**Product**
A cordless tracked robot that scrubs and vacuums swimming pools: floor, walls and waterline.

**Who needs it and why**
- Owners of private pools up to 150 m² who don't want a cable in the water.
- They lower it in, leave it, lift it out and empty it themselves.

**Goals**
- Run 150 minutes on a charge.
- Travel at 10 m/min or more, and climb walls to the waterline.
- Draw at least 10 m³/h through the filter.
- Hold back grit of 200 µm. Hold at least 2 litres, and 1 kg of wet debris.
- The owner empties the filter without tools. Scrubbing surfaces that wear also change without tools.
- One press stops every motor, even if the controller has failed.

**Limits**
- At most 480 mm wide, 440 mm long and 310 mm high.
- At most 9 kg dry.

**Loads**
- Carrying handle: 250 N upward. The robot may come out with 11 litres of water still in it.
- Filter, full and dripping: a 35 N pull by hand.
- Wheels and scrubbers jam on toys and steps. A jam must not break the drive.

**Environment**
- Chlorinated water to 4 m deep, 10 to 35 °C, and strong sun at the poolside.
- Sealing of the electrical parts to IP68 at that depth.

**Making it**
- 20,000 a year.
- We mould plastics and rubber, one material per shot.
- Assembly is by hand with power screwdrivers. Motors, cells, seals and bearings are bought.

## Design

**What the water and the owner ask of it**

Four metres of water is 0.39 bar. The heaviest lift is out of the pool: 8.4 kg of robot and 11 kg of water weigh 190 N, so the 250 N rating leaves a factor of 1.31 for a jerk. Set down on two wheels, each carries 95 N.

On a wall the robot must weigh almost nothing. Foam blocks under the deck and nose trim it level and about 250 g heavier than water, so it sinks but needs only 2.5 N of grip with an empty filter.

**One pump that cleans and climbs**

A separate thruster for climbing would add a motor, a shaft and two seals. Instead, one axial pump draws water through the belly and filter and throws it out of the top, and the reaction presses the tracks to the wall.

The 60 mm impeller has a 22 mm hub and a blade pitch of 38 mm. At 2,800 rpm its ceiling is 2,447 mm² × 1.77 m/s = 260 L/min. I estimate 210 L/min on the floor and 240 on walls. On a wall the jet then gives 4.0 kg/s × 1.63 m/s = 6.5 N, which needs a friction coefficient of 2.5 / 6.5 = 0.38. The motor gives 0.12 N m, or 35 W.

**Energy for 150 minutes**

The mean draw on the floor is 45 W, or 112.5 Wh. Seven 21700 cells in series hold 25.2 V × 5.0 Ah = 126 Wh. Six would hold 108 Wh and fall short. The pack lies flat and low in the hull.

**One dry box**

Separate pods for battery, electronics and motors would each need a lid, a seal and leads. One PC-ABS box, 260 × 98 mm in plan, holds them all, with the pump hanging in a tower of its lid. At 4 m the water presses on that lid with 0.0255 m² × 39 kPa = 1,000 N. The lid is therefore ribbed, and the pressure helps its gasket, a 3 mm cord squeezed to 2.3 mm. Fourteen screws hold it.

Each motor shaft leaves through a flange with an O-ring, a 688 bearing and two pressure lip seals. Both track motors lie in line across the box, with 53 mm between them so that their leads pass the foot of the pump motor, which sets the box's width. With the hull, tracks and covers outside it, the robot is 428 mm wide.

**Driving tracks and brushes from two motors**

The wheels need 22 rpm. A motor on the axle would need about 255:1 in its gearbox. I use a 51:1 planetary motor and a second stage moulded into the wheel: 14 teeth driving 70 inner teeth, module 2. One wheel turn advances the track 502 mm, so 22 rpm gives 11 m/min.

Rated torque at the wheel is 1.5 × 5 × 0.9 = 6.7 N m, or 84 N of pull on each track. I estimate the need at 2 N m, most of it for the brush. The current limit of 1.8 A against 1.2 A rated allows 2.25 N m at the pinion in a jam. The tooth then carries 161 N, and the shaft 171 N at 26 mm from its bearing: 88 MPa in 8 mm stainless steel. A 6 mm shaft would see 210 MPa, about its yield.

A separate brush motor would mean another sealed shaft. A 20-tooth gear in the same ring turns each brush half at 77 rpm instead. Its fins move at 0.47 m/s against 0.18 m/s of travel, so they scrub. Steering also turns the two halves at different speeds, which does no harm.

**Wheels and tracks without adjustment**

All four wheels are one moulding in glass-filled polypropylene, on acetal bushes. In a jam, ground load, track pull and tooth forces add up to about 300 N on a front axle.

The tracks are plain EPDM loops, since we mould one material per shot. The wheel centres are fixed. Teeth 5.5 mm deep keep a slack track in mesh, and an acetal guide backs both runs. A tensioner would add a sliding axle in gritty water.

**A filter that lifts out of the top**

A bag under the belly would mean turning over a wet robot. The basket drops into a well behind the pump, under a hinged lid. It holds about 2.3 litres behind 180 µm mesh. A flap keeps dirt in when the pump stops, and a rubber lip at its mouth stops water from bypassing the mesh.

**Carrying 250 N to the chassis**

The grip bar sits 96 mm ahead of the middle, beside the front deck screws. Those two take 250 × 84 / 78 = 269 N, or 135 N each. A rib runs from the bar to them. The shell passes the pull to the side plates through four screws, of which the front two take 120 N each. The plates carry the chassis tub.

**Materials and tooling**

At 20,000 a year nearly everything is moulded. ASA goes where sun falls, ABS inside and below, acetal where things run, and smoked polycarbonate on lid and window. Walls are mostly 2.5 mm and drafted. Rubber seals and brush skins are separate pieces. The brush shafts are cut from 10 mm stainless hexagon bar. Only two mouldings are machined: the motor flange's bearing seat is bored, and the port cap's thread is tapped.

**Leads, assembly and service**

Charger, button, lamp and water sensor each have a lead to a keyed M8 socket in the box's lid. No lead crosses a moving joint.

The dry box is built and air-tested first, then screwed into the tub. Belly plate, brushes, side plates and gears follow. The top comes on as one unit, and its plugs are reached through the filter well. Wheels, tracks and snap-on covers close the sides; basket and lid come last. For service, the covers prise off. The brush skins unbutton by hand.

**Check against the brief**

- Size: met, 428 × 394 × 274 mm, over wheel covers, brush and port cap, against 480 × 440 × 310.
- Mass: not shown yet. I aim for 7.8 kg; my estimates piece by piece add up to 8.4 kg, too near 9 to settle it without weighing the pieces.
- 150 minutes: to be measured, also in water of 10 °C, where cells give less. By estimate, new ones last the time on the floor with 126 − 112.5 = 13.5 Wh in hand. Walls take 15 W more, so that allows 54 minutes on them, fewer once bursts at the waterline draw on it; cells of 4.6 Ah would allow only 14. The controller holds climbing to what the charge leaves, since at 60 W throughout the pack lasts 2.1 hours. Once ageing has taken 11% of the charge, the time is missed on the floor too. A larger pack would mend that; how long the cells must serve is still to be asked.
- 150 m²: 0.284 m of brush at 11 m/min covers 469 m² in a charge, three passes before turns. To be tested.
- Speed: met at nominal voltage, 11 m/min against 10; with a nearly empty pack, to be tested.
- Flow: 12.6 m³/h estimated, to be tested.
- Filter: volume met, 2.3 litres against 2. The 180 µm mesh is fine enough; whether the lip at the basket's mouth stays tight under flow is to be tested, as are the 1 kg and 35 N loads on clips and grip.
- Emptying without tools: met. Changing the brush skins needs no tool either; the pull on their studs is to be tested.
- Stop: the button clears a latch that cuts all three drives without the controller. To be tested.
- Handle at 250 N, jams, and IP68 at 4 m: to be tested.
- Climbing: missed at the waterline, to be tested below it with an empty filter. A kilo of wet sand adds about 5 N in water, which takes a friction of 7.5 / 6.5 = 1.15: missed, so the controller must do the walls first, before the filter fills. The waterline is the weak spot, since every quarter litre of hull above water adds 2.5 N. The first one raises the friction needed to 5.0 / 6.5 = 0.77. With the brush at the waterline I estimate three out, in brush, nose, front wheels and tracks: 10 N, or a friction of 1.5. To bring that back to 10 / 13 = 0.77 the pump must press with 13 N there, in short bursts from a faster motor at nearly three times the power; whether the lugs grip wet tile that well is to be tested first. That motor has to be worked out, with a fuse above 7 A and with shaft seals for 2,800 × √2 = 3,960 rpm, where the present ones end at 3,000. None of these are in the model that follows, and all hold up its release.
- Sun, chlorine and temperature: materials chosen for them, ageing to be tested, above all on the acetal, which chlorine attacks; if it fails, another plastic is needed.
- Volume: tooling suits 20,000 a year.
- Assembly with screwdrivers: missed where grip bar, basket grip and meshes are welded, the intake flap staked, the window and several small pieces glued, the lamp potted, and bearings, bushes and hinge pins pressed in; the buyer must say whether the line can do so.

Two more weak spots stay open. An uncorded track with no tensioner may stretch in a jam and jump teeth; the cure is a bought corded track or a tensioner, and neither is drawn. The small surplus weight means that each robot is trimmed in a tank, with weights that the model lacks so far.

design.py (build123d, millimetres) builds the pieces and their assembly, and ends with product, the parts list, where each made piece names the folder of its shop programs. Its other words: bodies: what moves as one, the first standing still; joins: how the copies of a body hold; joints: a tree, each at 0 in the pose drawn; after: joints that move first; holds_by: the pair that keeps a setting, or hand, or load; stops: copies that meet at the end of a range; couples: gears, screws, belts and cables; rolls: how it runs on the floor; cables: drawn only; order: each copy with the way it comes from, and how far; show: about six seconds of the product at work; comes_out: pulls right out; along: threaded on before the wire is fixed; bends: pressed aside as the other moves; limbs: a latch, tab or flap that bends as part of its piece; yearly: how many are made in a year; spec: the ratings, loads, sizes and flows of such a product; drives: what moves each axis; tools: tool points with their payload. Part 1 of 4:

FILE: design.py
"""Cordless tracked pool cleaner. x runs across to the robot's left, the front faces -y, the origin is on the floor amid the wheels."""

import functools
import math
from bisect import bisect

from build123d import *


# Mouldings and screws
WALL, HEAVY_WALL, RIB = 2.5, 3, 1.6
DRAFT, FINE_DRAFT = 1, 0.6
SEAM = 0.4  # gap between covers
BOSS, PILOT, CLEAR = 8.4, 3.3, 4.6  # for ISO 7049 tapping screws ST4.2
SMALL_BOSS, SMALL_PILOT, SMALL_CLEAR = 6.4, 2.3, 3.3  # for ISO 7049 tapping screws ST2.9
WELL = 10.5  # room for a screw's head and the driver

# Running gear
WHEELBASE, AXLE_Z = 208, 91
AXLE_Y = WHEELBASE / 2
TRACK_X, TRACK_W = 168, 34  # inner edge, width
BAND_IN, BAND_OUT, BAND_GRIP = 78.5, 83, 1  # radii of the band round a wheel, and by how much it is stretched onto the rim
LUGS, LUG_ROOT, LUG_TIP, LUG_POCKET = 64, 7.5, 4.4, 4
GROOVES, TOOTH_H, TOOTH_ROOT, TOOTH_TIP = 70, 6.5, 4.2, 2.2  # the track's inner teeth, two to a lug; the centres are fixed, and the teeth's depth keeps a slack track in mesh
LOW_TOOTH_H, GROOVE_MOUTH, GROOVE_FLOOR = 3, 4.8, 4.2  # the teeth are low where they pass over the ring gear
PITCH_R = WHEELBASE * GROOVES / (2 * LUGS - GROOVES) / math.pi
WHEEL_X, WHEEL_W, WHEEL_FLANGE_R, WHEEL_FLANGE = 166, 36.3, 81, 1.7
WEB_Z, HUB_D, HUB_L = 20, 36, 34
BUSH_D, BUSH_FLANGE, STUB_D, RUN = 30, 1.5, 24, 0.3  # RUN: play of moulded running fits
KEYS, KEY_W, KEY_H = 3, 3, 1  # ribs that key the bush to the hub
STUB_END, BUSH_L = WHEEL_X + HUB_L + RUN, HUB_L - 0.6  # the bush's gated end lies sunk in the hub
COVER_X = WHEEL_X + WHEEL_W
COVER_R, COVER_FACE_R, COVER_EDGE, COVER_H, COVER_WALL = 78.2, 69, 8.5, 11.5, 2.2
PETALS, PETAL_DEPTH, FLUTE_DEPTH = 5, 7.5, 4.5
PETAL_MOUTH = [(14, 0), (17, 5), (28, 13.5), (40, 19.5), (49, 20.5), (58, 18.5), (65, 14), (67.5, 7.5), (68, 0)]  # half a petal: along its middle, and across
PETAL_FLOOR = [(26, 0), (27.5, 3.5), (34, 10), (42, 14), (48, 15), (54, 13.5), (58.5, 10), (60.5, 5), (61, 0)]
FLUTE_MOUTH = (17, 64, 4, 16)  # from, to, width at each
FLUTE_FLOOR = (48, 59.5, 6.5, 9)
HOOK_R, HOOK_W, HOOK_T, HOOK_ROOT, BARB, BARB_L, PRY_RAMP = 26.5, 12, 2, 3.5, 0.7, 3, 20
FRONT_TURN, REAR_TURN = 11, 0
BRUSH_TURN = {1: 2, -1: 8}
PANEL_R, PANEL_L, PANEL_H, PANEL_BEVEL, PANEL_EDGE = 81.5, 152, 156, 6, 4
PANEL_ROWS = [(0, 17, 9.5), (40, 24, 8.6), (80, 47, 6)]  # height above the axles, half width of the crown, its rise
GUIDE_R, GUIDE_L, GUIDE_H, GUIDE_SCREW, PANEL_HOOK = 83, 120, 2 * (BAND_IN - TOOTH_H) - 1, 20, 38

# Gears, module 2, pressure angle 20 degrees
MODULE, SHIFT, BACKLASH = 2, 0.3, 0.3
RING_TEETH, PINION_TEETH, BRUSH_TEETH = 70, 14, 20
GEAR_W, GEAR_END, GEAR_RIM, ROOT_FILLET = 15, 2.5, 2.5, 0.75
PINION_Y = -AXLE_Y + MODULE * (RING_TEETH - PINION_TEETH) / 2
BRUSH_R, FIN_PRESS = 58, 0.6  # the fins bend by this much as they sweep the floor
BRUSH_OFFSET, BRUSH_Z = MODULE * (RING_TEETH - BRUSH_TEETH) / 2, BRUSH_R - FIN_PRESS
BRUSH_DROP = math.degrees(math.asin((AXLE_Z - BRUSH_Z) / BRUSH_OFFSET))  # below level, seen from the front axle
BRUSH_Y = -AXLE_Y - BRUSH_OFFSET * math.cos(math.radians(BRUSH_DROP))
SHAFT_D, SHAFT_FLATS, SHAFT_END = 8, 6, WHEEL_X + GEAR_W - GEAR_END
FLAT_L, END_THREAD, END_DEPTH = 14, 4, 8

# Brushes
SKIN_R, DRUM_R, RING_R, RING_T = 41, 38, 43, 3
BRUSH_X, CORE_L = 2.5, 74
FINS, FIN_ROOT, FIN_TIP, FIN_TABS, SLIT_W, SLIT_DEPTH = 26, 2, 1.2, 6, 1, 12
SKIN_GRIP, SEAM_RIB, SKIN_STUDS, SKIN_STUD, SKIN_STUD_HEAD, SKIN_STUD_R = 0.4, (2, 47.5), 8, 3, 4.8, 43.8  # the skin's halves are buttoned together at ribs between the fins
HEX, CORE_WEB, CORE_HUB, DRUM_KEYS, CORE_RIBS, FLOOD_R, FLOOD_D = 10, 9, 12, 2, 6, 26.5, 14
SHAFT_X, HEX_FROM, HEX_TO, JOURNAL_D = 0.5, 11, 152, 7.95
BRACKET_T, BRACKET_FOOT, BRACKET_HUB, BRACKET_SCREWS = 3, 4, 14, (-162, -121)

# Side plates
PLATE_X, PLATE_H, PLATE_R, PLATE_STEP, PLATE_STEP_Z, CHEEK_R = 153.5, 11.5, 79.5, 8, 121, 44
SPIGOT_D, SPIGOT_END, TIE = 9, 166.5, 55  # spigots of the tub, in sockets of the side plates
TIE_X = SPIGOT_END + WALL
SHELL_TIE_Z, SHELL_SPIGOT_END = 150, 165.5  # the shell's spigots lift out of slots, inside the wheels; their screws are reached through the spokes
SHELL_TIES = [(-AXLE_Y, SHELL_TIE_Z), (AXLE_Y, SHELL_TIE_Z)]  # y, z
TUB_TIES = [(-64, 54), (0, AXLE_Z - TIE), (AXLE_Y, 40), (146, 110)]

# Body
SKIRT_Z, HALF_W, LEAN, REAR_Y, REAR_CORNER = 131, 161, 4.3, 180, 18
FRONT_R, FRONT_CENTRE, FRONT_BOW, CORNER_R, EDGE_R = 267, (77, 62), 1, 19, 2.5
FLANK = [(-160, 252.5), (-120, 251.8), (-80, 250), (-40, 247), (0, 241.5), (40, 232.5), (80, 218), (120, 196), (150, 172), (170, 150), (190, 121)]  # y, z of the flank's top edge
CAMBER, HUMP_FRONT, HUMP_REAR = 2.5, 13, 2
SPLIT = [(-176, 134), (-158, 148), (-120, 188), (-82, 252)]  # seam between fascia and shell
DECK_W, DECK_FRONT, DECK_REAR, DECK_CORNER, LID_REAR = 148, -106, 33, 19, 174
NOTCH = [(73, DECK_FRONT - 3), (58, -139.5)]  # the handle's frame in plan
GRIP, SILL_Z = [(58, -103.5), (51, -133.5)], 223  # its opening
BAR_L, BAR_W, BAR_H, BAR_Z, BAR_ROUND, BAR_RIB_Z = 110, 15, 5, 257.5, 4, 244  # grip bar under the opening's top edge
SPAR_X, SPAR_END = 63, -30  # ribs under the deck, beside the handle's pocket
VALLEY_W, VALLEY_FROM, VALLEY_TO, VALLEY_Z, VALLEY_TILT, VALLEY_RISE = 58, -62, 70, 237, 11, 0.2
RECESS_W, RECESS_L, RECESS_Y, RECESS_DEPTH = 112, 22, 59, 7  # finger recess in the lid
POCKET_Z, POCKET_TOP, POCKET_BACK, POCKET_LEAN, POCKET_LEDGE, POCKET_FEET = 221, 260, -57, 9, 12, [(32, -85), (-32, -85)]
SEAT_X, SEAT_Y, SEAT_Z, SEAT_D, SEAT_HOLE, SEAT_FLAT = 116, -75, 248, 38, 19.2, 8.6  # hole for a 19 mm panel switch or socket; its flat keeps the socket from turning with the cap
PUMP_Y, GRILLE_D, GRILLE_Z, GRILLE_TILT, GRILLE_FOOT, GRILLE_EAR = -15, 68, 248.5, 7, 228, 41
WINDOW_Z, WINDOW_L, WINDOW_W, LAMP_RIM, LAMP_BOARD_Z, LAMP_DEPTH = 177, 67, 12, 5, -10.5, 15
LAMP_BOARD, EMITTER_Y, HOOD = (72.4, 17.4), -15, (4.6, 7.4, 6.9)  # the board fills the window's cup, and is bonded to its ledge before the resin is poured
BUTTON_D, BUTTON_TOP, BUTTON_TRAVEL, STEM_D, STEM_TOP = 34, 10.5, 2.5, 8, 8.3
CAP_D, CAP_FOOT, CAP_TOP, CAP_RIBS, NUB_D, NUB_H, TETHER_D, TETHER_REACH = 27, 4.5, 19, 16, 7, 7, 2.2, 32
PORT_THREAD, PORT_PITCH, CAP_THREAD_L, SOCKET_TOP, PORT_FLANGE_R, PORT_GROOVE_R = 20, 1.5, 10, 12, 14.2, 12.6  # the cap stops on the flange, round the O-ring's groove
TRAY_Z, TRAY_W, TRAY_REAR, TRAY_FRONT, PEDESTAL_Z = 210, 140, 26, -126, 226
TRAY_RIB_Y, TRAY_RIB_Z, BULKHEAD_Y, BULKHEAD_T = -57, 190, -97.5, 1.8  # the shell's bulkhead closes the hull at the front
LEAD_HOLE, LEAD_HOLES = 12, {"charger": (SEAT_X, SEAT_Y), "button": (-SEAT_X, SEAT_Y), "lamp": (72, -72)}  # for grommets
DUCT_SEAL = (65, 76, 4)  # bore, outside, thickness
DECK_BOSSES = [(s * x, y) for s in (1, -1) for x, y in ((80, -90), (112, -12))]
FASCIA_TOP_BOSSES, FASCIA_LOW_BOSSES, POST_Z, POST_PIN = [(98, -119), (-98, -119)], [(118, -152), (-118, -152)], 162, 4.4
TAB, TAB_T, TAB_SCREW, FASCIA_CORNER = (108, 143, 123.5), 2, (114, 127.5), 30  # tabs under the fascia's corners: x from, to, and foot; x, z of their screws
WELL_W, WELL_FROM, WELL_TO = 137, 40, 163  # opening for the basket
HINGE_X, HINGE_Y, HINGE_Z, KNUCKLE_D, KNUCKLE_W, LUG_W, HINGE_PIN, PIN_L = 105, 176, 143, 8, 22, 8.5, 3, 40  # sunk in the tail, within the tracks' outline
TAIL_SLOPE, HEEL_L, PIN_GROOVE = 54, 7, 4  # the knuckle's heel meets the shell's ledge when the lid is open
LATCH_W, LATCH_T, LATCH_Z, LATCH_CATCH, LATCH_TOP, LATCH_BARB, LATCH_BACK = 30, 2, 192, 219.5, 236, 2, 51
FINGER_W, FINGER_Y = 32, 23  # well for a finger in front of the latch
FLOAT = (50, 130, 34, 232)  # x from, to, half width, top
NOSE_FLOAT, NOSE_FLOAT_AT, FLOAT_PINS, FLOAT_PIN = (125, 35, 50), (82.5, -120.5), (-32.5, 32.5), (4, 25)  # they trim it level, 250 g heavier than water

# Chassis
TUB_Z, TUB_TOP, TUB_W, TUB_FRONT, TUB_REAR, TUB_CORNER, TUB_TAIL_R = 24, 150, 152.8, -169, 176.8, 24, 78
RIM_Z, TONGUE_H, TONGUE_T = SKIRT_Z, 4, 1.6  # the shell's skirt and bulkhead stand on the rim, round a tongue, so that the pump draws through the intake
TUB_RIM = [(-150, TUB_TOP + 1), (-120, RIM_Z), (190, RIM_Z)]
BAY_Y, BAY_KNEE, SHELF_Y, SHELF_Z = -80.5, 78, -112, 122
INTAKE_Y, INTAKE_L, INTAKE_W, COLLAR_Z = (WELL_FROM + WELL_TO) / 2, 160, 25, 40
DRAIN_X, DRAIN_Y, DRAIN_L, DRAIN_W, FLAP_T, FLAP_PEGS, PEG_D = 66, 56, 56, 20, 1.5, (-20, 20), 3.5
BELLY_Z, BELLY_W, BELLY_FROM, BELLY_TO, BELLY_GATE = 16, 148, -78, 138, (20, 10)
BELLY_SCREWS = [(s * 136, y) for s in (1, -1) for y in (-64, 28, 124)]
BELLY_VENTS, BELLY_VENT_W = (-105, -35, 35, 105), 20  # notches in the plate's front and rear rim let the air out as the robot sinks
STRIP_Y, STRIP_L, STRIP_Z, STRIP_SCREWS = 128, 220, 4, (-85, 0, 85)
STRIP_T, STRIP_COLLAR, STRIP_WASHER_Z = 2.5, 5.6, BELLY_Z - 2.1  # the washers stop on collars, and squeeze the rubber by 0.4
SENSOR_AT, LAMP_NOTCH, LEAD_NOTCH, LEAD_D = (-88, -160), 13, -13, 4  # jacketed leads in the water

# Filter
BASKET_L, BASKET_W, BASKET_Z, BASKET_TOP, BASKET_LEAN, BASKET_RIM = 246, 115, 32, 150, 5.5, 2
THROAT_L, THROAT_W, THROAT_Z, THROAT_PEGS = 168, 45, 68, (-60, 0, 60)
THROAT_GAP, LIP_PRESS, LIP_H, LIP_T, LIP_SLOPE, SLEEVE_T = 3.5, 0.5, 4, 1.7, 33, 1.2  # a rubber lip on the tub's collar bears in the basket's throat
MESH_T, MESH_FROM, MESH_TO, BAR = 0.3, 8, 112, 6  # mesh heights above the basket's foot
GRIP_L, GRIP_H, GRIP_TOP, GRIP_T, GRIP_PEGS = 150, 22, (164, 36, 5), 2.2, [(40, 0), (-40, 0)]  # a ridge on the cover, and the top that the fingers hook under
BASKET_EAR, CLIP_W, CLIP_H, CLIP_T, CLIP_TAB, CLIP_BARB, CLIP_BARB_W = 5, 34, 20, 2, 14, 2.7, 14
PEG_HOLE, STUD_PROUD, STUD_HEAD = PEG_D + 0.2, 1.5 * PEG_D, 2 * PEG_D  # studs that are heat-staked over the intake flap

# Sealed drive unit
BOX_W, BOX_FROM, BOX_TO, BOX_Z, BOX_TOP, BOX_WALL, BOX_LIP, BOX_CORNER = 130, -76, 22, 39, 126, 3.5, 11.5, 6
CORD, GROOVE_W, GROOVE_DEPTH, SCREW_OUT = 3, 3.8, 2.3, 7
LID_SCREWS = [(x, y) for x in (-122, -73, -24, 24, 73, 122) for y in (BOX_FROM - SCREW_OUT, BOX_TO + SCREW_OUT)] + [(s * (BOX_W + SCREW_OUT), -10) for s in (1, -1)]
BOX_FEET, FOOT_Z = [(s * 104, y) for s in (1, -1) for y in (-60, 8)], BOX_Z - 10
PAD_X, PORT_R, PAD_R, O_RING, O_SEAT_R, O_SEAT_DEPTH = 139, 21, 25.3, (41, 2.5), 22.9, 3.5
FLANGE_SQUARE, FLANGE_SCREW_R, NOSE_D, NOSE_L, MOTOR_FACE = 50, 28, 21.2, 24, -2
MOTOR_D, MOTOR_PILOT, MOTOR_PCD = 36, 22, 28  # face of a 36 mm gear motor: 22 mm pilot, four M3 on 28
GEARBOX_L, CAN_L, ENCODER_L, PUMP_L, PLUG_R, SOCKET_UP = 39.5, 57, 14, 70, 18, 7
SHAFT_L = SHAFT_END - PAD_X - MOTOR_FACE
BEARING_D, BEARING_W, BEARING_Z, SEAL_Z = 16, 5, 6, 13  # bearing 688 and lip seals 8 x 16 x 5
BEARING_SEAT, SPACER_L = BEARING_D - 0.04, 5.2
SCREW_RING, SCREW_GROOVE = (3, 1), 0.8  # O-ring under the head of each motor screw
TOWER_Z, DUCT_Z, DUCT_R, BELL_R = 156, 174, 31, 38
DUCT_POSTS = [(sx * 42, PUMP_Y + sy * 23) for sx in (1, -1) for sy in (1, -1)]
IMPELLER_Z, IMPELLER_R, IMPELLER_HUB, BLADES, BLADE_SPAN, BLADE_PITCH, BLADE_T = TOWER_Z + WHEEL_X - PAD_X, 30, 11, 4, 70, 38, 1.8
VANE_Z, VANES = 205, 5
SOCKETS, SOCKET_HOLE, SOCKET_FLAT, SOCKET_PANEL = {"charger": 104, "lamp": 72, "water": -72, "button": -104}, 10.2, 4.7, 3  # x of the M8 panel sockets, thread M10 x 0.75 with a flat
VALVE_AT, SOCKET_RING, SOCKET_GROOVE = (-104, -45), (11, 1.5), 1.15  # the relief valve vents a failing cell, and takes the air for the leak test
LID_PORTS = [(x, 0) for x in SOCKETS.values()] + [VALVE_AT]
PACK = (152, 74, 24)  # seven 21700 cells side by side
PACK_Y, PACK_Z = -29, BOX_Z + BOX_WALL
PAD, PAD_AT = (12, 32, 3), (62, -11)  # foam pads, squeezed by a third
CLAMP_Z = PACK_Z + PACK[2] + PAD[2] - 1
CLAMP_SCREWS = [(s * 86, y) for s in (1, -1) for y in (-20, 6)]
BOARD, BOARD_CORNER, BOARD_Y, BOARD_Z, BOARD_T = (150, 42), 2, -5.5, CLAMP_Z + 10, 1.6
BOARD_HOLES = [(x, y) for x in (-70, 0, 70) for y in (-16.5, 16.5)]
PLUGS = {"battery": (-48, 14), "charger": (60, -11), "pump": (27, -9.5), "water": (-64, 5.5), "left motor": (32.5, 4.5), "right motor": (-32.5, 4.5), "button": (-60, -11), "lamp": (64, 5.5)}


def tan(degrees):
    return math.tan(math.radians(degrees))


def polar(radius, degrees):
    return radius * math.cos(math.radians(degrees)), radius * math.sin(math.radians(degrees))


def raised(outline, z0, z1, draft=DRAFT):
    """The outline lies at z0, and narrows by the draft on its way up or down to z1."""
    face = outline.faces()[0]
    face, rise = face if face.normal_at().Z > 0 else -face, (0, 0, abs(z1 - z0))
    solid = Solid.extrude_taper(face, rise, draft) if draft else Solid.extrude(face, rise)
    return Pos(0, 0, z0) * (solid if z1 > z0 else solid.mirror(Plane.XY))


def slab(x0, x1, y0, y1, z0, z1, corner=0, draft=DRAFT):
    """A drafted block with round corners, of the given size at z0."""
    with BuildSketch() as outline:
        with Locations(((x0 + x1) / 2, (y0 + y1) / 2)):
            Rectangle(abs(x1 - x0), abs(y1 - y0))
        if corner:
            fillet(outline.vertices(), corner)
    return raised(outline.sketch, z0, z1, draft)


def peg(at, d, z0, z1, draft=FINE_DRAFT):
    """A boss or core pin along z, d across at z0."""
    foot, length = Plane((*at, z0), x_dir=(1, 0, 0), z_dir=(0, 0, z1 - z0)), abs(z1 - z0)
    return Solid.make_cone(d / 2, d / 2 - length * tan(draft), length, foot) if draft else Solid.make_cylinder(d / 2, length, foot)


def side_peg(at, d, x0, x1, draft=FINE_DRAFT):
    """A boss or core pin along x through y, z."""
    return Plane.YZ * peg(at, d, x0, x1, draft)


def front_peg(at, d, y0, y1, draft=FINE_DRAFT):
    """A boss or core pin along y through x, z."""
    return Plane.XZ * peg(at, d, -y0, -y1, draft)


def keyed_peg(at, d, flat, z0, z1):
    """A round with one flat, which lies that far from its axis toward +y."""
    return peg(at, d, z0, z1, 0).split(Plane.XZ.offset(-at[1] - flat), Keep.TOP)


def turned(*points):
    """A solid of revolution about z through the points r, z."""
    return Solid.revolve(Face(Wire.make_polygon([(r, 0, z) for r, z in points])), 360, Axis.Z)


def across(points, x0, x1):
    """A side outline of points y, z, run straight across from x0 to x1."""
    return Solid.extrude(Face(Wire.make_polygon([(x0, y, z) for y, z in points])), (x1 - x0, 0, 0))


def along(points, y0, y1):
    """A front outline of points x, z, run straight along from y0 to y1."""
    return Solid.extrude(Face(Wire.make_polygon([(x, y0, z) for x, z in points])), (0, y1 - y0, 0))


def around(shape, count=2):
    """The shape, repeated evenly about z."""
    return [shape.rotate(Axis.Z, 360 / count * k) for k in range(count)]


def handed(*shapes):
    """The shapes and their mirror images on the robot's other side."""
    return [*shapes, *(shape.mirror(Plane.YZ) for shape in shapes)]


# ---------------------------------------------------------------- the body's skin

FLANK_LINE = Edge.make_spline([Vector(0, y, z) for y, z in FLANK])
FLANK_POINTS = [FLANK_LINE.position_at(k / 400, PositionMode.PARAMETER) for k in range(401)]


def flank_z(y):
    k = min(max(bisect([p.Y for p in FLANK_POINTS], y), 1), len(FLANK_POINTS) - 1)
    a, b = FLANK_POINTS[k - 1], FLANK_POINTS[k]
    return a.Z + (b.Z - a.Z) * (y - a.Y) / (b.Y - a.Y)


def ease(t):
    t = min(max(t, 0), 1)
    return t * t * (3 - 2 * t)


def roof_z(x, y):
    """Height of deck and lid: the flank's line, a camber, and a hump that arches over the handle and dies out at the tail."""
    front = ease((45 - y) / 135)
    hump = (HUMP_REAR + (HUMP_FRONT - HUMP_REAR) * front) * ease((115 + 13 * front - abs(x)) / (45 + 50 * front))
    return flank_z(y) + (CAMBER * (1 - (x / DECK_W) ** 2) + hump) * ease((LID_REAR + 4 - y) / 70)


def front_y(z, inset=0):
    return FRONT_CENTRE[0] - math.sqrt((FRONT_R - inset) ** 2 - (z - FRONT_CENTRE[1]) ** 2)


@functools.cache
def under_roof(inset, y0, y1, steps):
    """All that lies deeper than inset under the crowned top, from y0 to y1."""
    def point(x, y):
        slope = math.hypot(1, roof_z(x + 0.5, y) - roof_z(x - 0.5, y), roof_z(x, y + 0.5) - roof_z(x, y - 0.5))
        return Vector(x, y, roof_z(x, y) - inset * slope)

    def section(y):
        points = [point(x, y) for x in range(-168, 169, 21)]
        corners = [points[-1], Vector(168, y, 100), Vector(-168, y, 100), points[0]]
        return Wire([Edge.make_spline(points, parameters=list(range(len(points)))), *(Edge.make_line(a, b) for a, b in zip(corners, corners[1:]))])
    return Solid.make_loft([section(y0 + (y1 - y0) * k / steps) for k in range(steps + 1)])


@functools.cache
def under_flank(inset):
    """All that lies deeper than inset under the flank's line, run straight across."""
    spots = [(FLANK_LINE.position_at(k / 30), FLANK_LINE.tangent_at(k / 30)) for k in range(31)]
    points = [(p.Y + t.Z * inset, p.Z - t.Y * inset) for p, t in spots]
    with BuildPart() as part:
        with BuildSketch(Plane.YZ):
            with BuildLine():
                Spline(*points)
                Polyline(points[-1], (points[-1][0], 100), (points[0][0], 100), points[0])
            make_face()
        extrude(amount=HALF_W + 20, both=True)
    return part.part


@functools.cache
def behind_front(inset):
    """All that lies deeper than inset behind the fascia's face and its round corners."""
    y, z = FRONT_CENTRE
    half, r = HALF_W + 10, FRONT_R - inset
    bow = FRONT_BOW * (half / (HALF_W - CORNER_R)) ** 2
    with BuildPart() as part:
        with BuildSketch(Plane.XY.offset(z)):
            with BuildLine():
                ThreePointArc((-half, y - r + bow), (0, y - r), (half, y - r + bow))
                Polyline((half, y - r + bow), (half, y), (-half, y), (-half, y - r + bow))
            make_face()
        revolve(axis=Axis((0, y, z), (-1, 0, 0)), revolution_arc=90)
        add(slab(inset - HALF_W, HALF_W - inset, -220, DECK_REAR + 10, SKIRT_Z, 280, 0, LEAN), mode=Mode.INTERSECT)
        fillet([e for e in part.edges() if abs(e.center().X) > DECK_W - 5 and e.center().Y < -80 and SKIRT_Z + 10 < e.center().Z < 270], CORNER_R - inset)
    return part.part


@functools.cache
def valley(inset):
    """The hollow that runs from behind the handle round the outlet into the lid's finger recess."""
    out, length = 25 + inset * math.sqrt(2), (VALLEY_TO - VALLEY_FROM) / 2
    basin = slab(-VALLEY_W - out, VALLEY_W + out, -length - out, length + out, 25, -12, out + 16, 45)
    return (Pos(0, (VALLEY_FROM + VALLEY_TO) / 2, VALLEY_Z) * Rot(-VALLEY_TILT, 0, 0) * basin).cut(under_flank(inset - VALLEY_RISE))


@functools.cache
def nose(inset):
    """The solid from which fascia and deck are cut."""
    with BuildPart() as part:
        add(behind_front(inset))
        add(under_roof(inset, -195, DECK_REAR + 20, 9), mode=Mode.INTERSECT)
        if inset < EDGE_R - 1:
            top = part.faces().sort_by_distance((0, 0, 400))[0]
            fillet([e for e in top.edges() if e.center().Y < DECK_REAR], EDGE_R - inset)
    return part.part


@functools.cache
def deck_body(inset):
    with BuildPart() as part:
        add(nose(inset))
        add(valley(inset), mode=Mode.SUBTRACT)
        add(handed(peg((SEAT_X, SEAT_Y), SEAT_D + 2 * inset + 2, SEAT_Z + 20, SEAT_Z - inset, 3)), mode=Mode.SUBTRACT)  # seats of port and button
    return part.part


@functools.cache
def lid_body(inset):
    out, slope = inset * tan(30), math.degrees(math.atan(flank_z(RECESS_Y + 0.5) - flank_z(RECESS_Y - 0.5)))
    flare = (RECESS_DEPTH + 8 + inset) * tan(30) + out
    recess = slab(-RECESS_W / 2 - flare, RECESS_W / 2 + flare, -RECESS_L / 2 - flare, RECESS_L / 2 + flare, 8, -RECESS_DEPTH - inset, flare + 6, 30)
    return under_roof(inset, DECK_REAR - 12, LID_REAR + 4, 16).cut(valley(inset)).cut(Pos(0, RECESS_Y, flank_z(RECESS_Y)) * Rot(slope, 0, 0) * recess)


def deck_plan(gap=0):
    """The deck seen from above, with the tongue that frames the handle."""
    right = [(DECK_W + gap, DECK_REAR + gap), (DECK_W + gap, DECK_FRONT + 2 - gap), *[(x + gap, y - gap) for x, y in NOTCH]]
    with BuildSketch() as plan:
        Polygon(*[(-x, y) for x, y in right], *right[::-1], align=None)
        for (x, y), radius in zip(right[1:], (DECK_CORNER + gap, 8 - gap, 8 + gap)):
            fillet([v for v in plan.vertices() if math.hypot(abs(v.X) - x, v.Y - y) < 0.01], radius)
    return raised(plan.sketch, POCKET_Z - 15, 280, 0)


def ahead_of_split(gap=0):
    """The fascia's share of the body."""
    seam = [(y + gap, z - gap) for y, z in SPLIT]
    top = (2 * seam[-1][0] - seam[-2][0], 2 * seam[-1][1] - seam[-2][1])
    foot = [(-260, 100), (seam[1][0] - 2, 100), *seam[1:]] if gap else [(-260, seam[0][1]), *seam]
    return across([*foot, top, (-260, top[1])], -HALF_W - 60, HALF_W + 60)


def fascia_corners():
    """What is rounded off the two ends of the fascia's lower edge."""
    x, z = HALF_W - FASCIA_CORNER, SPLIT[0][1] + FASCIA_CORNER
    return handed(slab(x, HALF_W + 30, -220, -140, 100, z, 0, 0).cut(front_peg((x, z), 2 * FASCIA_CORNER, -220, -140, 0)))


def fascia_z(y):
    """Height of the fascia's inner face above y."""
    return FRONT_CENTRE[1] + math.sqrt((FRONT_R - WALL) ** 2 - (y - FRONT_CENTRE[0]) ** 2)


WINDOW_TILT = math.degrees(math.asin((WINDOW_Z - FRONT_CENTRE[1]) / FRONT_R))
WINDOW_PLACE = Pos(0, front_y(WINDOW_Z), WINDOW_Z) * Rot(90 - WINDOW_TILT, 0, 0)


def window_slot(out, z0, z1, draft=DRAFT):
    with BuildSketch() as outline:
        SlotOverall(WINDOW_L + 2 * out, WINDOW_W + 2 * out, rotation=90)
    return raised(outline.sketch, z0, z1, draft)


TAB_Y = TUB_FRONT - 0.6  # the tabs' backs
GATE_H = 1.4
GATE_Y = front_y(SPLIT[0][1] + GATE_H)  # a narrow flat on the fascia's lower edge, where its gate is cut off


def make_fascia():
    """Screwed to the shell at the top; its lower bosses drop over pins of the tub, and its tabs are screwed to the tub's front."""
    x, z = TAB_SCREW
    tab = slab(*TAB[:2], TAB_Y - TAB_T, TAB_Y, TAB[2], 170, 0, -0.5) & (nose(WALL / 2) + slab(-HALF_W, HALF_W, -200, -150, 100, SKIRT_Z + 1, 0, 0))
    slot = slab(x - SMALL_CLEAR / 2 - 0.1, x + SMALL_CLEAR / 2 + 0.1, TAB_Y - 5, TAB_Y + 2, TAB[2], z + SMALL_CLEAR / 2)
    bosses = [(at, TRAY_Z, PILOT) for at in FASCIA_TOP_BOSSES] + [(at, POST_Z + SEAM, POST_PIN + 0.8) for at in FASCIA_LOW_BOSSES]
    with BuildPart() as room:
        add(nose(WALL))
        add([peg(at, BOSS + 0.9, fascia_z(at[1] + BOSS), z) for at, z, _ in bosses], mode=Mode.SUBTRACT)
        add([slab(x - 0.9, x + 0.9, y - 25, y - 3, fascia_z(y), POST_Z + 2, 0, FINE_DRAFT) for x, y in FASCIA_LOW_BOSSES], mode=Mode.SUBTRACT)  # gussets
        add([peg(at, bore, z, fascia_z(at[1] + BOSS)) & nose(WALL) for at, z, bore in bosses])
    with BuildPart() as fascia:
        add(nose(0))
        add(room.part, mode=Mode.SUBTRACT)
        add(ahead_of_split(), mode=Mode.INTERSECT)
        add(deck_plan(SEAM), mode=Mode.SUBTRACT)
        add([WINDOW_PLACE * window_slot(0.2, -8, 2, 0), *fascia_corners(), slab(-HALF_W, HALF_W, -220, GATE_Y, 100, 200, 0, 0)], mode=Mode.SUBTRACT)
        add(handed(tab.cut(slot)))
    return fascia.part.solid()


BAR_FRONT = GRIP[0][1]
BAR_RIB_Y = BAR_FRONT + BAR_W - 1.5


def grip_opening(reach, z0):
    """The handle's opening in plan, from z0 up; reach carries it on toward the front."""
    (x0, y0), (x1, y1) = GRIP
    right = [(x0, y0), (x1 - reach * (x0 - x1) / (y0 - y1), y1 - reach)]
    with BuildSketch() as opening:
        Polygon(*[(-x, y) for x, y in right], *right[::-1], align=None)
        fillet(opening.vertices(), 4)
    return raised(opening.sketch, z0, 280, 0)


def bar_room():
    """Under the lip and the rib to which the grip bar is welded."""
    x = BAR_L / 2 + SEAM
    return along([(-x, BAR_Z), (x, BAR_Z), (x + 4, BAR_RIB_Z - 1), (x + 4, POCKET_Z), (-x - 4, POCKET_Z), (-x - 4, BAR_RIB_Z - 1)], BAR_FRONT - 1.5, BAR_FRONT + BAR_W + 1)


def make_deck():
    bosses = [(at, BOSS, PILOT, PEDESTAL_Z, roof_z(*at)) for at in DECK_BOSSES]
    bosses += [((x, PUMP_Y), SMALL_BOSS, SMALL_PILOT, GRILLE_FOOT + WALL, flank_z(PUMP_Y) + VALLEY_RISE) for x in (GRILLE_EAR, -GRILLE_EAR)]
    reach = DECK_BOSSES[0][0]
    with BuildPart() as room:
        add(deck_body(WALL))
        add([peg(at, d + 0.5, top + 3, foot) for at, d, _, foot, top in bosses], mode=Mode.SUBTRACT)
        add(slab(-reach, reach, BAR_RIB_Y - 1.2, BAR_RIB_Y + 1.2, 268, BAR_RIB_Z, 0, FINE_DRAFT), mode=Mode.SUBTRACT)  # takes the handle's pull to the screws
        add(handed(slab(SPAR_X - 1, SPAR_X + 1, BAR_RIB_Y, SPAR_END, 268, BAR_RIB_Z - 2, 0, FINE_DRAFT)), mode=Mode.SUBTRACT)  # bridge the valley's corners
        add(slab(-BAR_L / 2, BAR_L / 2, BAR_FRONT - 1, BAR_FRONT + 3, 262, BAR_Z - 1, 0, FINE_DRAFT), mode=Mode.SUBTRACT)  # lip
        add([peg(at, pilot, foot, top - WALL) for at, _, pilot, foot, top in bosses])
    with BuildPart() as deck:
        add(deck_body(0))
        add(room.part, mode=Mode.SUBTRACT)
        add(deck_plan(), mode=Mode.INTERSECT)
        add([grip_opening(0, POCKET_Z - 10), grip_opening(3, SILL_Z), bar_room()], mode=Mode.SUBTRACT)
        add(peg((0, PUMP_Y), GRILLE_D + 2 * SEAM, GRILLE_FOOT, 260, 0), mode=Mode.SUBTRACT)
        add([keyed_peg((SEAT_X, SEAT_Y), SEAT_HOLE, SEAT_FLAT, SEAT_Z - 5, SEAT_Z + 1), peg((-SEAT_X, SEAT_Y), SEAT_HOLE, SEAT_Z - 5, SEAT_Z + 1, 0)], mode=Mode.SUBTRACT)
        add(slab(-FINGER_W / 2, FINGER_W / 2, FINGER_Y, DECK_REAR + 10, POCKET_Z, 250, 4, 0), mode=Mode.SUBTRACT)
    return deck.part.solid()


def bar_body(inset):
    with BuildPart() as part:
        add(slab(inset - BAR_L / 2, BAR_L / 2 - inset, inset - BAR_W / 2, BAR_W / 2 - inset, 0, inset - BAR_H, BAR_ROUND + 1 - inset))
        fillet(part.faces().sort_by(Axis.Z)[0].edges(), BAR_ROUND - inset)
    return part.part


def make_grip_bar():
    """Welded under the deck, with which it makes a closed beam that is round where the fingers bear"""
    tongue = across([(-5.5, -3), (-5.5, 0), (-4.3, 0), (-4.3, 0.3), (-2.7, 1.6), (4.6, 1.6), (4.6, 0), (5.5, 0), (5.5, -3)], 0, BAR_L / 2)  # locates it between lip and rib
    with BuildPart() as bar:
        add(bar_body(0))
        add(bar_body(WALL), mode=Mode.SUBTRACT)
        add(handed(tongue & slab(BAR_L / 3, BAR_L / 3 + RIB, -BAR_W, BAR_W, -3, 2)))
    return bar.part.solid()


def pocket_body(inset):
    """The handle's pocket before it is trimmed to the deck; inset counts from its outside."""
    top, out = 275, WALL - inset
    flare = (top - POCKET_Z) * tan(POCKET_LEAN)
    with BuildPart() as part:
        for step, floor in ((0, POCKET_Z + POCKET_LEDGE), (WALL, POCKET_Z)):  # a ledge runs round it
            half, back = GRIP[1][0] + flare + out - step, POCKET_BACK + flare - 3 + out - step
            add(slab(-half, half, -175, back, top, floor - out, flare + 9 + out - step, POCKET_LEAN))
        add(across([(POCKET_BACK - 12 + out, POCKET_Z - 5), (POCKET_BACK - 11 + out, POCKET_Z + 5 - out), (POCKET_BACK + 9, POCKET_Z + 8 - out), (POCKET_BACK + 9, POCKET_Z - 5)], -70, 70), mode=Mode.SUBTRACT)  # step along the back wall
    return part.part


def pocket_notch():
    """Lets the deck's rib through the pocket's walls"""
    return slab(-80, 80, BAR_RIB_Y - 2.5, BAR_RIB_Y + 2.5, POCKET_TOP + 1, BAR_RIB_Z - 0.5, 0, 3)


def make_handle_pocket():
    with BuildPart() as pocket:
        add(pocket_body(0))
        add(pocket_body(WALL), mode=Mode.SUBTRACT)
        add(deck_body(WALL + 0.3), mode=Mode.INTERSECT)
        split(bisect_by=Plane.XY.offset(POCKET_TOP), keep=Keep.BOTTOM)  # a land for the gate
        add(pocket_notch(), mode=Mode.SUBTRACT)
        add([peg(at, SMALL_BOSS + 0.2, POCKET_Z - 1, TRAY_Z) for at in POCKET_FEET])
        add([peg(at, SMALL_PILOT, TRAY_Z, POCKET_Z - 1.8) for at in POCKET_FEET], mode=Mode.SUBTRACT)
    return pocket.part.solid()


def shell_wall(inset):
    return slab(inset - HALF_W, HALF_W - inset, -220, REAR_Y + 0.5 - inset, SKIRT_Z, 270, REAR_CORNER - inset, LEAN)


def shell_tray(inset):
    """The sunken tray under the deck, which holds the floats"""
    return slab(-TRAY_W - inset, TRAY_W + inset, -230, TRAY_REAR + 1 + inset, 260, TRAY_Z - inset, 10 + inset, LEAN)


def finger_well(inset):
    """Sunk into the cross beam behind the tray; the latch catches under its floor"""
    return slab(-FINGER_W / 2 - inset, FINGER_W / 2 + inset, FINGER_Y - 8, WELL_FROM + 10, 240, LATCH_CATCH + WALL + 0.1 - inset, 0, DRAFT)


def pedestals(inset, places, z0, z1):
    """Hollow posts with a screw's seat under their top at z1."""
    return [peg(at, WELL + 2 * (WALL - inset) + 2 * (z1 - z0) * tan(DRAFT), z0, z1 - inset, DRAFT) for at in places]


def by_hinge(*points):
    """y, z of points that are given from the hinge's axis: down the tail's slope, and out of it."""
    c, s = polar(1, TAIL_SLOPE)
    return [(HINGE_Y + down * c + out * s, HINGE_Z - down * s + out * c) for down, out in points]


def hinge_lug(x):
    r, foot = KNUCKLE_D / 2, HINGE_Z - KNUCKLE_D
    with BuildPart() as lug:
        add(side_peg((HINGE_Y, HINGE_Z), KNUCKLE_D, x - LUG_W, x + LUG_W, 0))
        add(across([(HINGE_Y - r, HINGE_Z), (HINGE_Y - r - 0.1, foot), (HINGE_Y + r + 0.1, foot), (HINGE_Y + r, HINGE_Z)], x - LUG_W, x + LUG_W))
        add(slab(x - LUG_W / 2, x + LUG_W / 2, HINGE_Y - KNUCKLE_D, HINGE_Y + KNUCKLE_D, foot, HINGE_Z + KNUCKLE_D, 0, FINE_DRAFT), mode=Mode.INTERSECT)
    return lug.part


def knuckle_notch():
    """The knuckle's room in the shell. Its front face stops the heel."""
    top, under = by_hinge((-KNUCKLE_D / 2 - 0.05, 2), (-KNUCKLE_D / 2 - 0.05, -6))
    floor, back, half = HINGE_Z - HEEL_L - 0.6, REAR_Y + 5, KNUCKLE_W / 2 + SEAM
    return across([top, under, (under[0], floor), (back, floor), (back, top[1])], HINGE_X - half, HINGE_X + half)


def lid_knuckle():
    """Knuckle and heel, on a long strap that spreads a push on the open lid into its skin."""
    r = KNUCKLE_D / 2
    outline = by_hinge((-22, 1), (-50, -7), (-25, -3), (-4, -2.4), (-1.6, -r), (HEEL_L - 1, -r), (HEEL_L + 0.2, 0), (1.1, 4.2))
    with BuildPart() as knuckle:
        add(across(outline, HINGE_X - KNUCKLE_W / 2, HINGE_X + KNUCKLE_W / 2))
        fillet(knuckle.edges().filter_by(Axis.X).sort_by_distance((HINGE_X, *outline[-1]))[0], r)
    return knuckle.part


LEDGE, LEDGE_T = WALL + 0.1, 2  # deck and lid lie flush in the shell's rim
LUG_X = [HINGE_X + s * (PIN_L - LUG_W) / 2 for s in (-1, 1)]
PIN_HOLE = HINGE_PIN - 0.02  # the knurl holds the pin


def shell_front():
    """Where the shell ends: at the seam, but for the bulkhead and the ledge behind it, which reach on inside the fascia"""
    return ahead_of_split(SEAM).cut(behind_front(WALL + SEAM) & under_flank(LEDGE + 0.2) & slab(-HALF_W, HALF_W, BULKHEAD_Y - 1.6, TRAY_RIB_Y, 222, 255, 0, FINE_DRAFT))


def make_shell():
    with BuildPart() as room:
        add(shell_wall(WALL))
        add(under_flank(LEDGE + LEDGE_T), mode=Mode.INTERSECT)
        add([shell_tray(WALL), finger_well(WALL)], mode=Mode.SUBTRACT)
        add(slab(-HALF_W, HALF_W, TRAY_RIB_Y - 1.4, TRAY_RIB_Y + 1.4, 250, TRAY_RIB_Z, 0, FINE_DRAFT), mode=Mode.SUBTRACT)  # rib and bulkhead take the handle's pull to the flanks
        add(slab(-HALF_W, HALF_W, BULKHEAD_Y - BULKHEAD_T / 2, BULKHEAD_Y + BULKHEAD_T / 2, SKIRT_Z, 250, 0, -0.5), mode=Mode.SUBTRACT)
    with BuildPart() as shell:
        add(shell_wall(0))
        add(under_flank(0), mode=Mode.INTERSECT)
        top = shell.faces().sort_by_distance((0, 0, 400))[0]
        fillet([e for e in top.edges() if e.center().Y > -150], EDGE_R)
        add(slab(-DECK_W - SEAM, DECK_W + SEAM, -230, LID_REAR + 2 * SEAM, SKIRT_Z, 270, 12 + SEAM, 0).cut(under_flank(LEDGE)), mode=Mode.SUBTRACT)
        add([shell_tray(0), finger_well(0)], mode=Mode.SUBTRACT)
        add(room.part, mode=Mode.SUBTRACT)
        add(shell_front(), mode=Mode.SUBTRACT)
        add(slab(-112, 112, TRAY_FRONT, -95, TRAY_Z - WALL, TRAY_Z, 8, 0))  # apron for the fascia's screws
        add(handed(peg((108, -109), 4, TRAY_Z - WALL, SHELF_TOP + NOSE_FLOAT[2] - 0.5)))  # they hold the nose floats down
        add(slab(-WELL_W, WELL_W, WELL_FROM, WELL_TO, SKIRT_Z, 260, 8, 0), mode=Mode.SUBTRACT)
        add(pedestals(0, DECK_BOSSES, TRAY_Z - WALL, PEDESTAL_Z))
        add(pedestals(WALL, DECK_BOSSES, TRAY_Z - WALL, PEDESTAL_Z), mode=Mode.SUBTRACT)
        holes = [(at, CLEAR) for at in DECK_BOSSES + FASCIA_TOP_BOSSES] + [(at, SMALL_CLEAR) for at in POCKET_FEET]
        holes += [((0, PUMP_Y), 2 * (DUCT_R + WALL + 0.8))] + [(at, LEAD_HOLE) for at in LEAD_HOLES.values()]
        add([peg(at, d, TRAY_Z - 5, PEDESTAL_Z + 1, 0) for at, d in holes], mode=Mode.SUBTRACT)
        add(handed(*[side_peg(at, SPIGOT_D + 0.1, HALF_W - 3, SHELL_SPIGOT_END) for at in SHELL_TIES]))
        add(handed(*[side_peg(at, PILOT, SHELL_SPIGOT_END, HALF_W - 5) for at in SHELL_TIES]), mode=Mode.SUBTRACT)
        add(handed(knuckle_notch(), side_peg((HINGE_Y, HINGE_Z), PIN_GROOVE, LUG_X[1], HALF_W + 5, 0)), mode=Mode.SUBTRACT)
        add(handed(*[hinge_lug(x).cut(room.part).solid() for x in LUG_X]))
        add(handed(side_peg((HINGE_Y, HINGE_Z), PIN_HOLE, LUG_X[0] - LUG_W / 2 - 1, LUG_X[1] + LUG_W, 0)), mode=Mode.SUBTRACT)
    return shell.part.solid()


LATCH_Y = WELL_FROM + RUN  # face of the latch's tongue


def latch_pocket(inset):
    """Closed at the back, the sides and the floor, so that no water passes the latch; the tongue is its front wall"""
    half = LATCH_W / 2 + 1.5 + LATCH_T - inset
    return slab(-half, half, LATCH_Y - 10 * inset, LATCH_BACK + LATCH_T - inset, 240, LATCH_Z + inset)


def latch_tongue():
    """A finger in the well draws it back, and the lid comes up with it"""
    foot, face = LATCH_Y + (240 - LATCH_Z - 1) * tan(DRAFT), LATCH_Y + 0.3
    with BuildPart() as tongue:
        add(across([(foot, LATCH_Z + 1), (face + 0.1, LATCH_CATCH - 7), (WELL_FROM - LATCH_BARB, LATCH_CATCH - 0.6), (WELL_FROM - LATCH_BARB, LATCH_CATCH), (face, LATCH_CATCH),
                    (face + 0.2, LATCH_TOP), (face + LATCH_T, LATCH_TOP), (foot + LATCH_T, LATCH_Z + 1)], -LATCH_W / 2, LATCH_W / 2))
        fillet(tongue.edges().filter_by(Axis.X).group_by(Axis.Z)[-1], 0.8)
    return tongue.part

def make_lid():
    gap = (PIN_L - KNUCKLE_W - LUG_W) / 2  # half a lug, and its play
    with BuildPart() as lid:
        add(lid_body(0))
        add(lid_body(WALL), mode=Mode.SUBTRACT)
        add(slab(RUN - DECK_W, DECK_W - RUN, 0, LID_REAR, HINGE_Z - 1, 270, 14, 0), mode=Mode.INTERSECT)
        add(slab(-HALF_W, HALF_W, -5, DECK_REAR + SEAM + 0.4, 200, 270, 0, 0), mode=Mode.SUBTRACT)
        add(handed(*[slab(x - gap, x + gap, HINGE_Y - KNUCKLE_D / 2 - 0.6, REAR_Y, SKIRT_Z, 160, 0, 0) for x in LUG_X]), mode=Mode.SUBTRACT)
        add(handed(lid_knuckle()))
        add(handed(side_peg((HINGE_Y, HINGE_Z), HINGE_PIN + 0.2, *LUG_X, 0)), mode=Mode.SUBTRACT)
        add(handed(slab(GRIP_L / 2 - 16, GRIP_L / 2 - 14, INTAKE_Y - 8, INTAKE_Y + 8, 215, BASKET_TOP + GRIP_H + GRIP_T + SEAM, 0, FINE_DRAFT) & lid_body(WALL / 2)))  # they hold the basket down on a wall
        add((slab(-TRAY_W, TRAY_W, WELL_FROM - 5, WELL_FROM - 3.2, 245, 225, 0, FINE_DRAFT) & lid_body(WALL / 2)).cut(under_flank(LEDGE - 0.1)))  # a lip that closes on the cross beam
        add(latch_pocket(0) & lid_body(WALL / 2))
        add(latch_pocket(LATCH_T), mode=Mode.SUBTRACT)
        add(latch_tongue())
    return lid.part.solid()


def make_grille():
    r, bars = GRILLE_D / 2, GRILLE_Z - 9
    with BuildSketch() as holes:
        Circle(r - 3)
        Circle(19.5, mode=Mode.SUBTRACT)
        Circle(17)
        Circle(6, mode=Mode.SUBTRACT)
        with PolarLocations(25, 10):
            Rectangle(14, 1.8, mode=Mode.SUBTRACT)
        with PolarLocations(11, 5, 18):
            Rectangle(14, 1.8, mode=Mode.SUBTRACT)
    with BuildPart() as grille:
        add(peg((0, 0), GRILLE_D, GRILLE_FOOT, GRILLE_Z + 6))
        add(slab(-GRILLE_EAR - 5, GRILLE_EAR + 5, -5, 5, GRILLE_FOOT, GRILLE_FOOT + WALL, 4.5, 0))
        add(peg((0, 0), 2 * DUCT_R + 0.6, GRILLE_FOOT, bars), mode=Mode.SUBTRACT)
        add([raised(face, GRILLE_Z + 6, bars) for face in holes.faces()], mode=Mode.SUBTRACT)
        add(peg((0, 0), 7.5, bars, GRILLE_Z - 3, DRAFT), mode=Mode.SUBTRACT)
        split(bisect_by=Plane((0, 0, GRILLE_Z), z_dir=(0, tan(GRILLE_TILT), 1)), keep=Keep.BOTTOM)
        add(around(peg((GRILLE_EAR, 0), SMALL_CLEAR, GRILLE_FOOT, GRILLE_FOOT + WALL, 0)), mode=Mode.SUBTRACT)
    return grille.part.solid()


def make_window():
    """Smoked lens with a cup behind it for the lamp board."""
    def drum(inset):
        return side_peg((0, -FRONT_R), 2 * (FRONT_R - inset), -20, 20, 0).rotate(Axis((0, 0, -FRONT_R), (1, 0, 0)), 180)
    with BuildPart() as window:
        add(window_slot(LAMP_RIM, -LAMP_DEPTH, 0) & drum(WALL + 0.1))
        add(window_slot(0.1, -6, 1) & drum(0))
        add(window_slot(LAMP_RIM - 2, -LAMP_DEPTH, LAMP_BOARD_Z + BOARD_T), mode=Mode.SUBTRACT)
        add(window_slot(0.6, LAMP_BOARD_Z, 0) & drum(WALL + 2.1), mode=Mode.SUBTRACT)
        add(window_slot(-1.7, -8, 0) & drum(2), mode=Mode.SUBTRACT)
    return window.part.solid()


def make_emitter_hood():
    """Black rubber between the board and the lens, which keeps the emitter's light from the receiver beside it"""
    return ring(*HOOD)


def make_duct_seal():
    """Closed-cell foam on the tray, round the pump's duct"""
    return ring(*DUCT_SEAL)


def make_button_cap():
    r, skirt = BUTTON_D / 2, 2 + BUTTON_TRAVEL + 0.2
    with BuildPart() as cap:
        with BuildSketch(Plane.XZ):
            with BuildLine():
                Polyline((0, BUTTON_TOP), (0, STEM_TOP), (STEM_D / 2 + 0.03, STEM_TOP), (STEM_D / 2 + 0.03, skirt + 0.4), (STEM_D / 2 + 0.3, skirt), (STEM_D / 2 + 1.5, skirt), (STEM_D / 2 + 1.6, STEM_TOP),
                         (r - 2.2, STEM_TOP - 1), (r - 2, skirt - 1.5), (r, skirt - 1.5), (r - 0.2, BUTTON_TOP - 2.5))
                ThreePointArc((r - 0.2, BUTTON_TOP - 2.5), (r - 0.7, BUTTON_TOP - 1.4), (r - 2, BUTTON_TOP - 0.9))
                TangentArc((0, BUTTON_TOP), (r - 2, BUTTON_TOP - 0.9), tangent=(1, 0))
            make_face()
        revolve(axis=Axis.Z)
    return cap.part.solid()


def port_cap_blank():
    """The cap as moulded, cored for its thread."""
    r, top, core = CAP_D / 2, CAP_TOP - CAP_FOOT, (PORT_THREAD - PORT_PITCH) / 2
    with BuildPart() as cap:
        add(turned((PORT_THREAD / 2 + 0.3, 0), (PORT_FLANGE_R, 0), (PORT_FLANGE_R - 0.1, 2), (r - 0.8, 2.6), (r - 1, top - 1), (r - 2, top), (NUB_D / 2, top), (NUB_D / 2 - 0.1, top + NUB_H - 1), (NUB_D / 2 - 1, top + NUB_H), (0, top + NUB_H), (0, top + NUB_H - 2),
                   (NUB_D / 2 - 2, top + NUB_H - 2), (NUB_D / 2 - 1.9, top - 2), (core - 0.05, top - 2), (core + 0.07, 1)))
        add(around(peg((r - 1, 0), 2, 0, top - 1.5, DRAFT), CAP_RIBS))
    return cap.part.solid()


def make_port_cap():
    with BuildPart() as cap:
        add(port_cap_blank())
        add(peg((0, 0), PORT_THREAD, 0, CAP_THREAD_L, 0), mode=Mode.SUBTRACT)  # M20 x 1.5, tapped and not moulded
    return cap.part.solid()


TETHER_R, STRAP_R = TETHER_D / 2, TETHER_D / 2 - 0.15
EYES = [(PORT_FLANGE_R + TETHER_R - 0.2, TETHER_R), (NUB_D / 2 + TETHER_R - 0.2, CAP_TOP + TETHER_R)]  # radius and height of each


def tether_loop():
    (foot, low), (nub, high) = EYES
    return Plane.XZ * Spline((foot, low), (SEAT_D / 2 + 1.5, low + 4.2), (TETHER_REACH - TETHER_R, high - 5), (TETHER_REACH - 11, high + 3.5), (nub, high), tangents=[(1, 0), (-1, 0)])


def tether_blank():
    """The tether as moulded: flat, with both eyes in one plane."""
    (foot, z), (nub, _) = EYES
    length = tether_loop().length
    with BuildPart() as blank:
        add(side_peg((0, z), 2 * STRAP_R, foot, foot + length, 0))
        add([Solid.make_torus(radius, TETHER_R, Plane((x, 0, z), x_dir=(0, 1, 0))) for radius, x in ((foot, 0), (nub, foot + length + nub))])
    return blank.part.solid()


def make_tether():
    """Two eyes, one round the socket's flange and one round the cap's nub, and the strap between them, which is bent to a loop on fitting."""
    loop = tether_loop()
    with BuildPart() as tether:
        with BuildSketch(Plane(loop @ 0, z_dir=loop % 0)):
            Circle(STRAP_R)
        sweep(path=loop)
        add([Solid.make_torus(radius, TETHER_R, Plane((0, 0, z), x_dir=(-1, 0, 0))) for radius, z in EYES])
    return tether.part.solid()


# ---------------------------------------------------------------- running gear: z points outward along the axles, y up


def gear_outline(teeth, tip, root, play):
    """Involute teeth with a tooth on +x; play thins them on the pitch circle."""
    pitch, angle = MODULE * teeth / 2, math.radians(20)
    base = pitch * math.cos(angle)
    def half(r):
        a = math.acos(min(base / r, 1))
        return math.degrees((math.pi * MODULE / 2 + 2 * SHIFT * MODULE * math.tan(angle) - play) / (2 * pitch) + math.tan(angle) - angle - math.tan(a) + a)
    radii, edges = (root, (root + tip) / 2, tip), []
    for k in range(teeth):
        at = 360 / teeth * k
        rise, fall = [polar(r, at - half(r)) for r in radii], [polar(r, at + half(r)) for r in radii[::-1]]
        edges += [Edge.make_three_point_arc(*rise), Edge.make_line(rise[-1], fall[0]), Edge.make_three_point_arc(*fall), Edge.make_line(fall[-1], polar(root, at + 360 / teeth - half(root)))]
    return Face(Wire(edges))


def pinion_outline(teeth):
    pitch = MODULE * teeth / 2
    with BuildSketch() as outline:
        add(gear_outline(teeth, pitch + (1 + SHIFT) * MODULE, pitch - (1.25 - SHIFT) * MODULE, BACKLASH / 2))
        fillet([v for v in outline.vertices() if math.hypot(v.X, v.Y) < pitch], ROOT_FILLET)
    return outline.sketch


def ring_outline():
    """The room inside the wheel's ring gear; a tooth of the ring lies on +x."""
    pitch = MODULE * RING_TEETH / 2
    return gear_outline(RING_TEETH, pitch + (1.25 + SHIFT) * MODULE, pitch - (0.9 - SHIFT) * MODULE, -BACKLASH / 2).rotate(Axis.Z, 180 / RING_TEETH)


def on_loop(s, radius):
    """The point at that radius from the line between the axles, s along the pitch line from the middle of the top run."""
    bend = math.pi * PITCH_R
    s = (s + AXLE_Y) % (2 * (WHEELBASE + bend))
    half, s = (1, s) if s < WHEELBASE + bend else (-1, s - WHEELBASE - bend)
    if s < WHEELBASE:
        return half * (s - AXLE_Y), half * radius
    x, y = polar(radius, 90 - math.degrees((s - WHEELBASE) / PITCH_R))
    return half * (x + AXLE_Y), half * y


TRACK_PITCH = 2 * (WHEELBASE + math.pi * PITCH_R) / LUGS


def track_blocks(count, rows):
    """Evenly spaced lugs or teeth; rows give radius and width at the foot and at the tip."""
    (r0, w0), (r1, w1) = rows
    def block(s):
        foot, tip = Vector(on_loop(s, r0)), Vector(on_loop(s, r1))
        side = (tip - foot).normalized().cross(Vector(0, 0, 0.5))
        return Face(Wire.make_polygon([foot + side * w0, tip + side * w1, tip - side * w1, foot - side * w0]))
    return [block(k * TRACK_PITCH * LUGS / count) for k in range(count)]


def track_outline(depth):
    """With inner teeth of that depth."""
    tip = TOOTH_ROOT + (TOOTH_TIP - TOOTH_ROOT) * (depth + 0.3) / (TOOTH_H + 0.3)
    with BuildSketch() as outline:
        SlotCenterToCenter(WHEELBASE, 2 * BAND_OUT)
        SlotCenterToCenter(WHEELBASE, 2 * (BAND_IN - BAND_GRIP), mode=Mode.SUBTRACT)
        add(track_blocks(LUGS, [(BAND_OUT - 0.5, LUG_ROOT), (AXLE_Z, LUG_TIP)]))
        add(track_blocks(2 * LUGS, [(BAND_IN + 0.3, TOOTH_ROOT), (BAND_IN - depth, tip)]))
    return outline.sketch


TOOTH_STEP = WHEEL_X + WEB_Z + HEAVY_WALL + 0.5 - TRACK_X  # the deep teeth begin outside the wheel's web


def make_track():
    pockets = track_blocks(LUGS, [(BAND_OUT + 0.5, LUG_ROOT - 3.6), (AXLE_Z - 2, LUG_TIP - 2.2)])
    with BuildPart() as track:
        extrude(track_outline(LOW_TOOTH_H), amount=TOOTH_STEP, dir=(0, 0, 1))
        extrude(Pos(0, 0, TOOTH_STEP) * track_outline(TOOTH_H), amount=TRACK_W - TOOTH_STEP, dir=(0, 0, 1))
        add([raised(face, z, z + way * LUG_POCKET, 0) for face in pockets for z, way in ((0, 1), (TRACK_W, -1))], mode=Mode.SUBTRACT)
    return track.part.solid()


def keyed_round(d, gap=0):
    with BuildSketch() as outline:
        Circle(d / 2 + gap)
        with PolarLocations(d / 2, KEYS, 90):
            Rectangle(2 * (KEY_H + gap), KEY_W + 2 * gap)
    return outline.sketch


def make_wheel():
    with BuildSketch() as rim:
        Circle(BAND_IN)
        with PolarLocations(BAND_IN, GROOVES):
            Polygon((-TOOTH_H - 0.1, -GROOVE_FLOOR / 2), (0.3, -GROOVE_MOUTH / 2), (0.3, GROOVE_MOUTH / 2), (-TOOTH_H - 0.1, GROOVE_FLOOR / 2), align=None, mode=Mode.SUBTRACT)
    with BuildSketch() as window:
        Circle(65)
        Circle(33, mode=Mode.SUBTRACT)
        with PolarLocations(50, 4):
            Rectangle(60, 22, mode=Mode.SUBTRACT)
        fillet(window.vertices(), 6)
    web_top, inside = WEB_Z + HEAVY_WALL, BAND_IN - TOOTH_H - 2.9
    with BuildPart() as wheel:
        add(raised(rim.sketch, WHEEL_FLANGE, WHEEL_W, FINE_DRAFT))
        add([peg((0, 0), 2 * WHEEL_FLANGE_R, 0, WHEEL_FLANGE, 0), peg((0, 0), 2 * (BAND_IN - LOW_TOOTH_H - 0.1), WHEEL_FLANGE, web_top)])
        add(raised(ring_outline(), 0, WEB_Z, FINE_DRAFT), mode=Mode.SUBTRACT)
        add(peg((0, 0), 2 * inside, WHEEL_W, web_top), mode=Mode.SUBTRACT)
        add([peg((0, 0), HUB_D + 0.6, WEB_Z, 0), peg((0, 0), HUB_D + 0.2, web_top, HUB_L)])
        add(around(slab(HUB_D / 2 - 1, inside + 0.4, 7, 9, web_top, web_top + 7), 4) + around(slab(HUB_D / 2 - 3, inside + 0.4, -9, -7, web_top, web_top + 7), 4))
        add(raised(keyed_round(BUSH_D), 0, HUB_L, FINE_DRAFT), mode=Mode.SUBTRACT)
        add([raised(face, WEB_Z, web_top, 0) for face in window.faces()], mode=Mode.SUBTRACT)
        add(around(slab(HOOK_R - HOOK_T - 1.8, HOOK_R + 0.1, -HOOK_W / 2 - RUN, HOOK_W / 2 + RUN, WEB_Z, web_top, 0, 0)), mode=Mode.SUBTRACT)  # for the cover's hooks
    return wheel.part.solid()


def make_wheel_bush():
    with BuildPart() as bush:
        add(raised(keyed_round(BUSH_D, 0.04), 0, BUSH_L, FINE_DRAFT))
        add(peg((0, 0), HUB_D, -BUSH_FLANGE, 0, 0))
        add(peg((0, 0), STUB_D + RUN, -BUSH_FLANGE, HUB_L), mode=Mode.SUBTRACT)
        chamfer(bush.faces().sort_by(Axis.Z)[0].inner_wires()[0].edges(), 0.6)
    return bush.part.solid()


def make_retaining_disc():
    with BuildPart() as disc:
        add(turned((CLEAR / 2, 0), (HUB_D / 2 - 2, 0), (HUB_D / 2 - 2.1, WALL + 1), (HUB_D / 2 - 3.8, WALL + 1), (HUB_D / 2 - 4, WALL), (CLEAR / 2, WALL)))
    return disc.part.solid()


def cover_dome(inset):
    edge, shoulder, crown = COVER_R - inset, COVER_EDGE - inset, COVER_H - inset
    with BuildPart() as dome:
        with BuildSketch(Plane.XZ):
            with BuildLine():
                Polyline((0, crown), (0, 0), (edge, 0), (edge - 0.1, 1.5))
                ThreePointArc((edge - 0.1, 1.5), (edge - 2.8 + 0.3 * inset, shoulder - 2.1 + 0.3 * inset), (COVER_FACE_R, shoulder))
                RadiusArc((COVER_FACE_R, shoulder), (0, crown), -(COVER_FACE_R ** 2 + (crown - shoulder) ** 2) / (2 * (crown - shoulder)))
            make_face()
        revolve(axis=Axis.Z)
    return dome.part
